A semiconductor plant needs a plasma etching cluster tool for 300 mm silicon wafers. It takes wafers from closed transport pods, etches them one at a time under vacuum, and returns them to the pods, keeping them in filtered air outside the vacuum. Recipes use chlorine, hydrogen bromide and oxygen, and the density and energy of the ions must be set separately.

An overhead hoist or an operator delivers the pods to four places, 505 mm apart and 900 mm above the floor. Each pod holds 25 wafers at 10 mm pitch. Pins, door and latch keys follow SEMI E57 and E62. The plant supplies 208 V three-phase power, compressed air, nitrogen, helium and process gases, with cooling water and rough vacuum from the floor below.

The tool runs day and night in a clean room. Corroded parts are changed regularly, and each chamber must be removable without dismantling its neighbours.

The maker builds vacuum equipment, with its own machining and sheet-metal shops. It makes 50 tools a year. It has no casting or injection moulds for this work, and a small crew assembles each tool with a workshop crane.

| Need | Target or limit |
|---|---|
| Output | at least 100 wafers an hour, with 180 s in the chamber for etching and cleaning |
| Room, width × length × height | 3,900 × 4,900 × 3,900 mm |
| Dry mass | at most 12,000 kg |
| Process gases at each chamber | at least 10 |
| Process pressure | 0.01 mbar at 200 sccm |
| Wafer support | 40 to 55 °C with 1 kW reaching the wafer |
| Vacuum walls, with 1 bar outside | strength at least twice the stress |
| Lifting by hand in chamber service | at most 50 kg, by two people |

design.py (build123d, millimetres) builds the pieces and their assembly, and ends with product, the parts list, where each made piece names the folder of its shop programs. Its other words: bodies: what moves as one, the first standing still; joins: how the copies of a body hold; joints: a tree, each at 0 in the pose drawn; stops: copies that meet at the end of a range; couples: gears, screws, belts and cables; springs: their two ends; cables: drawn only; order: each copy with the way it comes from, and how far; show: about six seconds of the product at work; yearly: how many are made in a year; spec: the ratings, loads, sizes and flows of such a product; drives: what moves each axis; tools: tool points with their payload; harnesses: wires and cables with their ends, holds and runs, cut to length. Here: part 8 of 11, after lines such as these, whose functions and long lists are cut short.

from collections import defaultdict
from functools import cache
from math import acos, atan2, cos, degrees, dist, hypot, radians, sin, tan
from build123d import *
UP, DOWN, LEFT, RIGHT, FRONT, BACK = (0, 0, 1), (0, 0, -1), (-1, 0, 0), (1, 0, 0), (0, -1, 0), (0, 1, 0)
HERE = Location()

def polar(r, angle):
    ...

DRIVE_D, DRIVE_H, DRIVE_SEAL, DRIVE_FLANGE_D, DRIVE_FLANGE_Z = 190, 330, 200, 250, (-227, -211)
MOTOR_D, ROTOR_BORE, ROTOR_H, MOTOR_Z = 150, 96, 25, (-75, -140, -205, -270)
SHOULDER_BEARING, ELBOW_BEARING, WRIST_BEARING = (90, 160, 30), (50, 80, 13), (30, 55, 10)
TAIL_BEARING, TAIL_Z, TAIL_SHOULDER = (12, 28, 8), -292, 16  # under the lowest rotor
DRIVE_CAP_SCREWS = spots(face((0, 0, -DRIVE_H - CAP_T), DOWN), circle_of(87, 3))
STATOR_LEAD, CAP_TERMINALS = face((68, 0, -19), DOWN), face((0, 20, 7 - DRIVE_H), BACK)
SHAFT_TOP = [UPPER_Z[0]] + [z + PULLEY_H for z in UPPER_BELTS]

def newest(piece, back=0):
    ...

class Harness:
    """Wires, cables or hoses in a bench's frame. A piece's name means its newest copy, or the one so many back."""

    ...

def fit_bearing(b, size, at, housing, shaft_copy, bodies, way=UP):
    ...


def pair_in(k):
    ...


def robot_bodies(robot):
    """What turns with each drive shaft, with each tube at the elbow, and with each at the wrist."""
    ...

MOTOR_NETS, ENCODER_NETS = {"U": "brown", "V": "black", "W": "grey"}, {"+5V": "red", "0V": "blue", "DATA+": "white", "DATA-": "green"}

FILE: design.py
def wire_motors(d, after):
    """Each stator's leads pass the slots of those under it, and lie coiled on the cap."""
    h = Harness(d, "leads", after)
    for k, length in enumerate((146, 81, 205, 140)):
        motor, pins, turn = f"motor {k + 1}", f"pins {k + 1}", Rot(0, 0, 90 * k)
        h.end(motor, "Motor stator", STATOR_LEAD, "lead", 3 - k)
        h.end(pins, "Drive cap", turn * CAP_TERMINALS, "solder")
        tack = [f"tack {k + 1}", 192] if k < 2 else []  # vacuum epoxy holds the long leads to the wall
        if tack:
            h.pad(tack[0], newest("Drive housing"), (*polar(MOTOR_D / 2 - 3, 90 * k), sum(MOTOR_Z[2:]) / 2), after=newest("Motor stator", 1))
        h.run(motor, length, *tack, *[(*polar(r, 90 * k + a), z - DRIVE_H) for r, a, z in ((66, 8, 27), (62, 55, 14), (45, 85, 8))], pins, cover="twisted")
        for pin, (net, colour) in enumerate({**MOTOR_NETS, **ENCODER_NETS}.items(), 1):
            size, amps = ("0.75 mm2", 3) if net in MOTOR_NETS else ("AWG26", 0.1)
            h.wires.append([f"{net} {k + 1}", f"{motor}.{pin}", f"{pins}.{pin}", f"{size} PTFE {colour}", amps])


def fit_robot_drive(d, robot, angles):
    """Four motors are stacked in the housing from below, each with its shaft."""
    bodies, turn = robot_bodies(robot)[0], Rot(0, 0, angles[0])
    tubes, motors = [d.put("Drive housing")], []
    for k, piece in enumerate(("Shoulder shaft", "Lower blade shaft", "Upper blade shaft", "Elbow shaft")):
        motors.append(d.unit("Motor stator", "Motor rotor", Pos(0, 0, MOTOR_Z[k]) * Rot(0, 0, 90 * k), bodies[k], DOWN, DRIVE_H, glue=tubes[0]))
        tubes.append(d.put(piece, turn, DOWN, DRIVE_H + 70, bodies[k], glue=motors[k][1]))
        if k:
            fit_bearing(d, pair_in(k - 1), Pos(0, 0, SHAFT_TOP[k - 1]), tubes[k], tubes[k + 1], bodies[k - 1:])
        else:
            fit_bearing(d, SHOULDER_BEARING, HERE, *tubes, (None, bodies[0]))
    plate = d.put("Tail plate", way=DOWN, glue=tubes[0])
    fit_bearing(d, TAIL_BEARING, Pos(0, 0, TAIL_Z), plate, tubes[-1], (None, bodies[-1]), DOWN)
    last = newest("Bearing {}x{}x{} outer".format(*TAIL_BEARING))
    d.put("Drive cap", way=DOWN)
    wire_motors(d, last)
    d.screws("Cap", 5, 20, DRIVE_CAP_SCREWS)
    return tubes[1:], motors
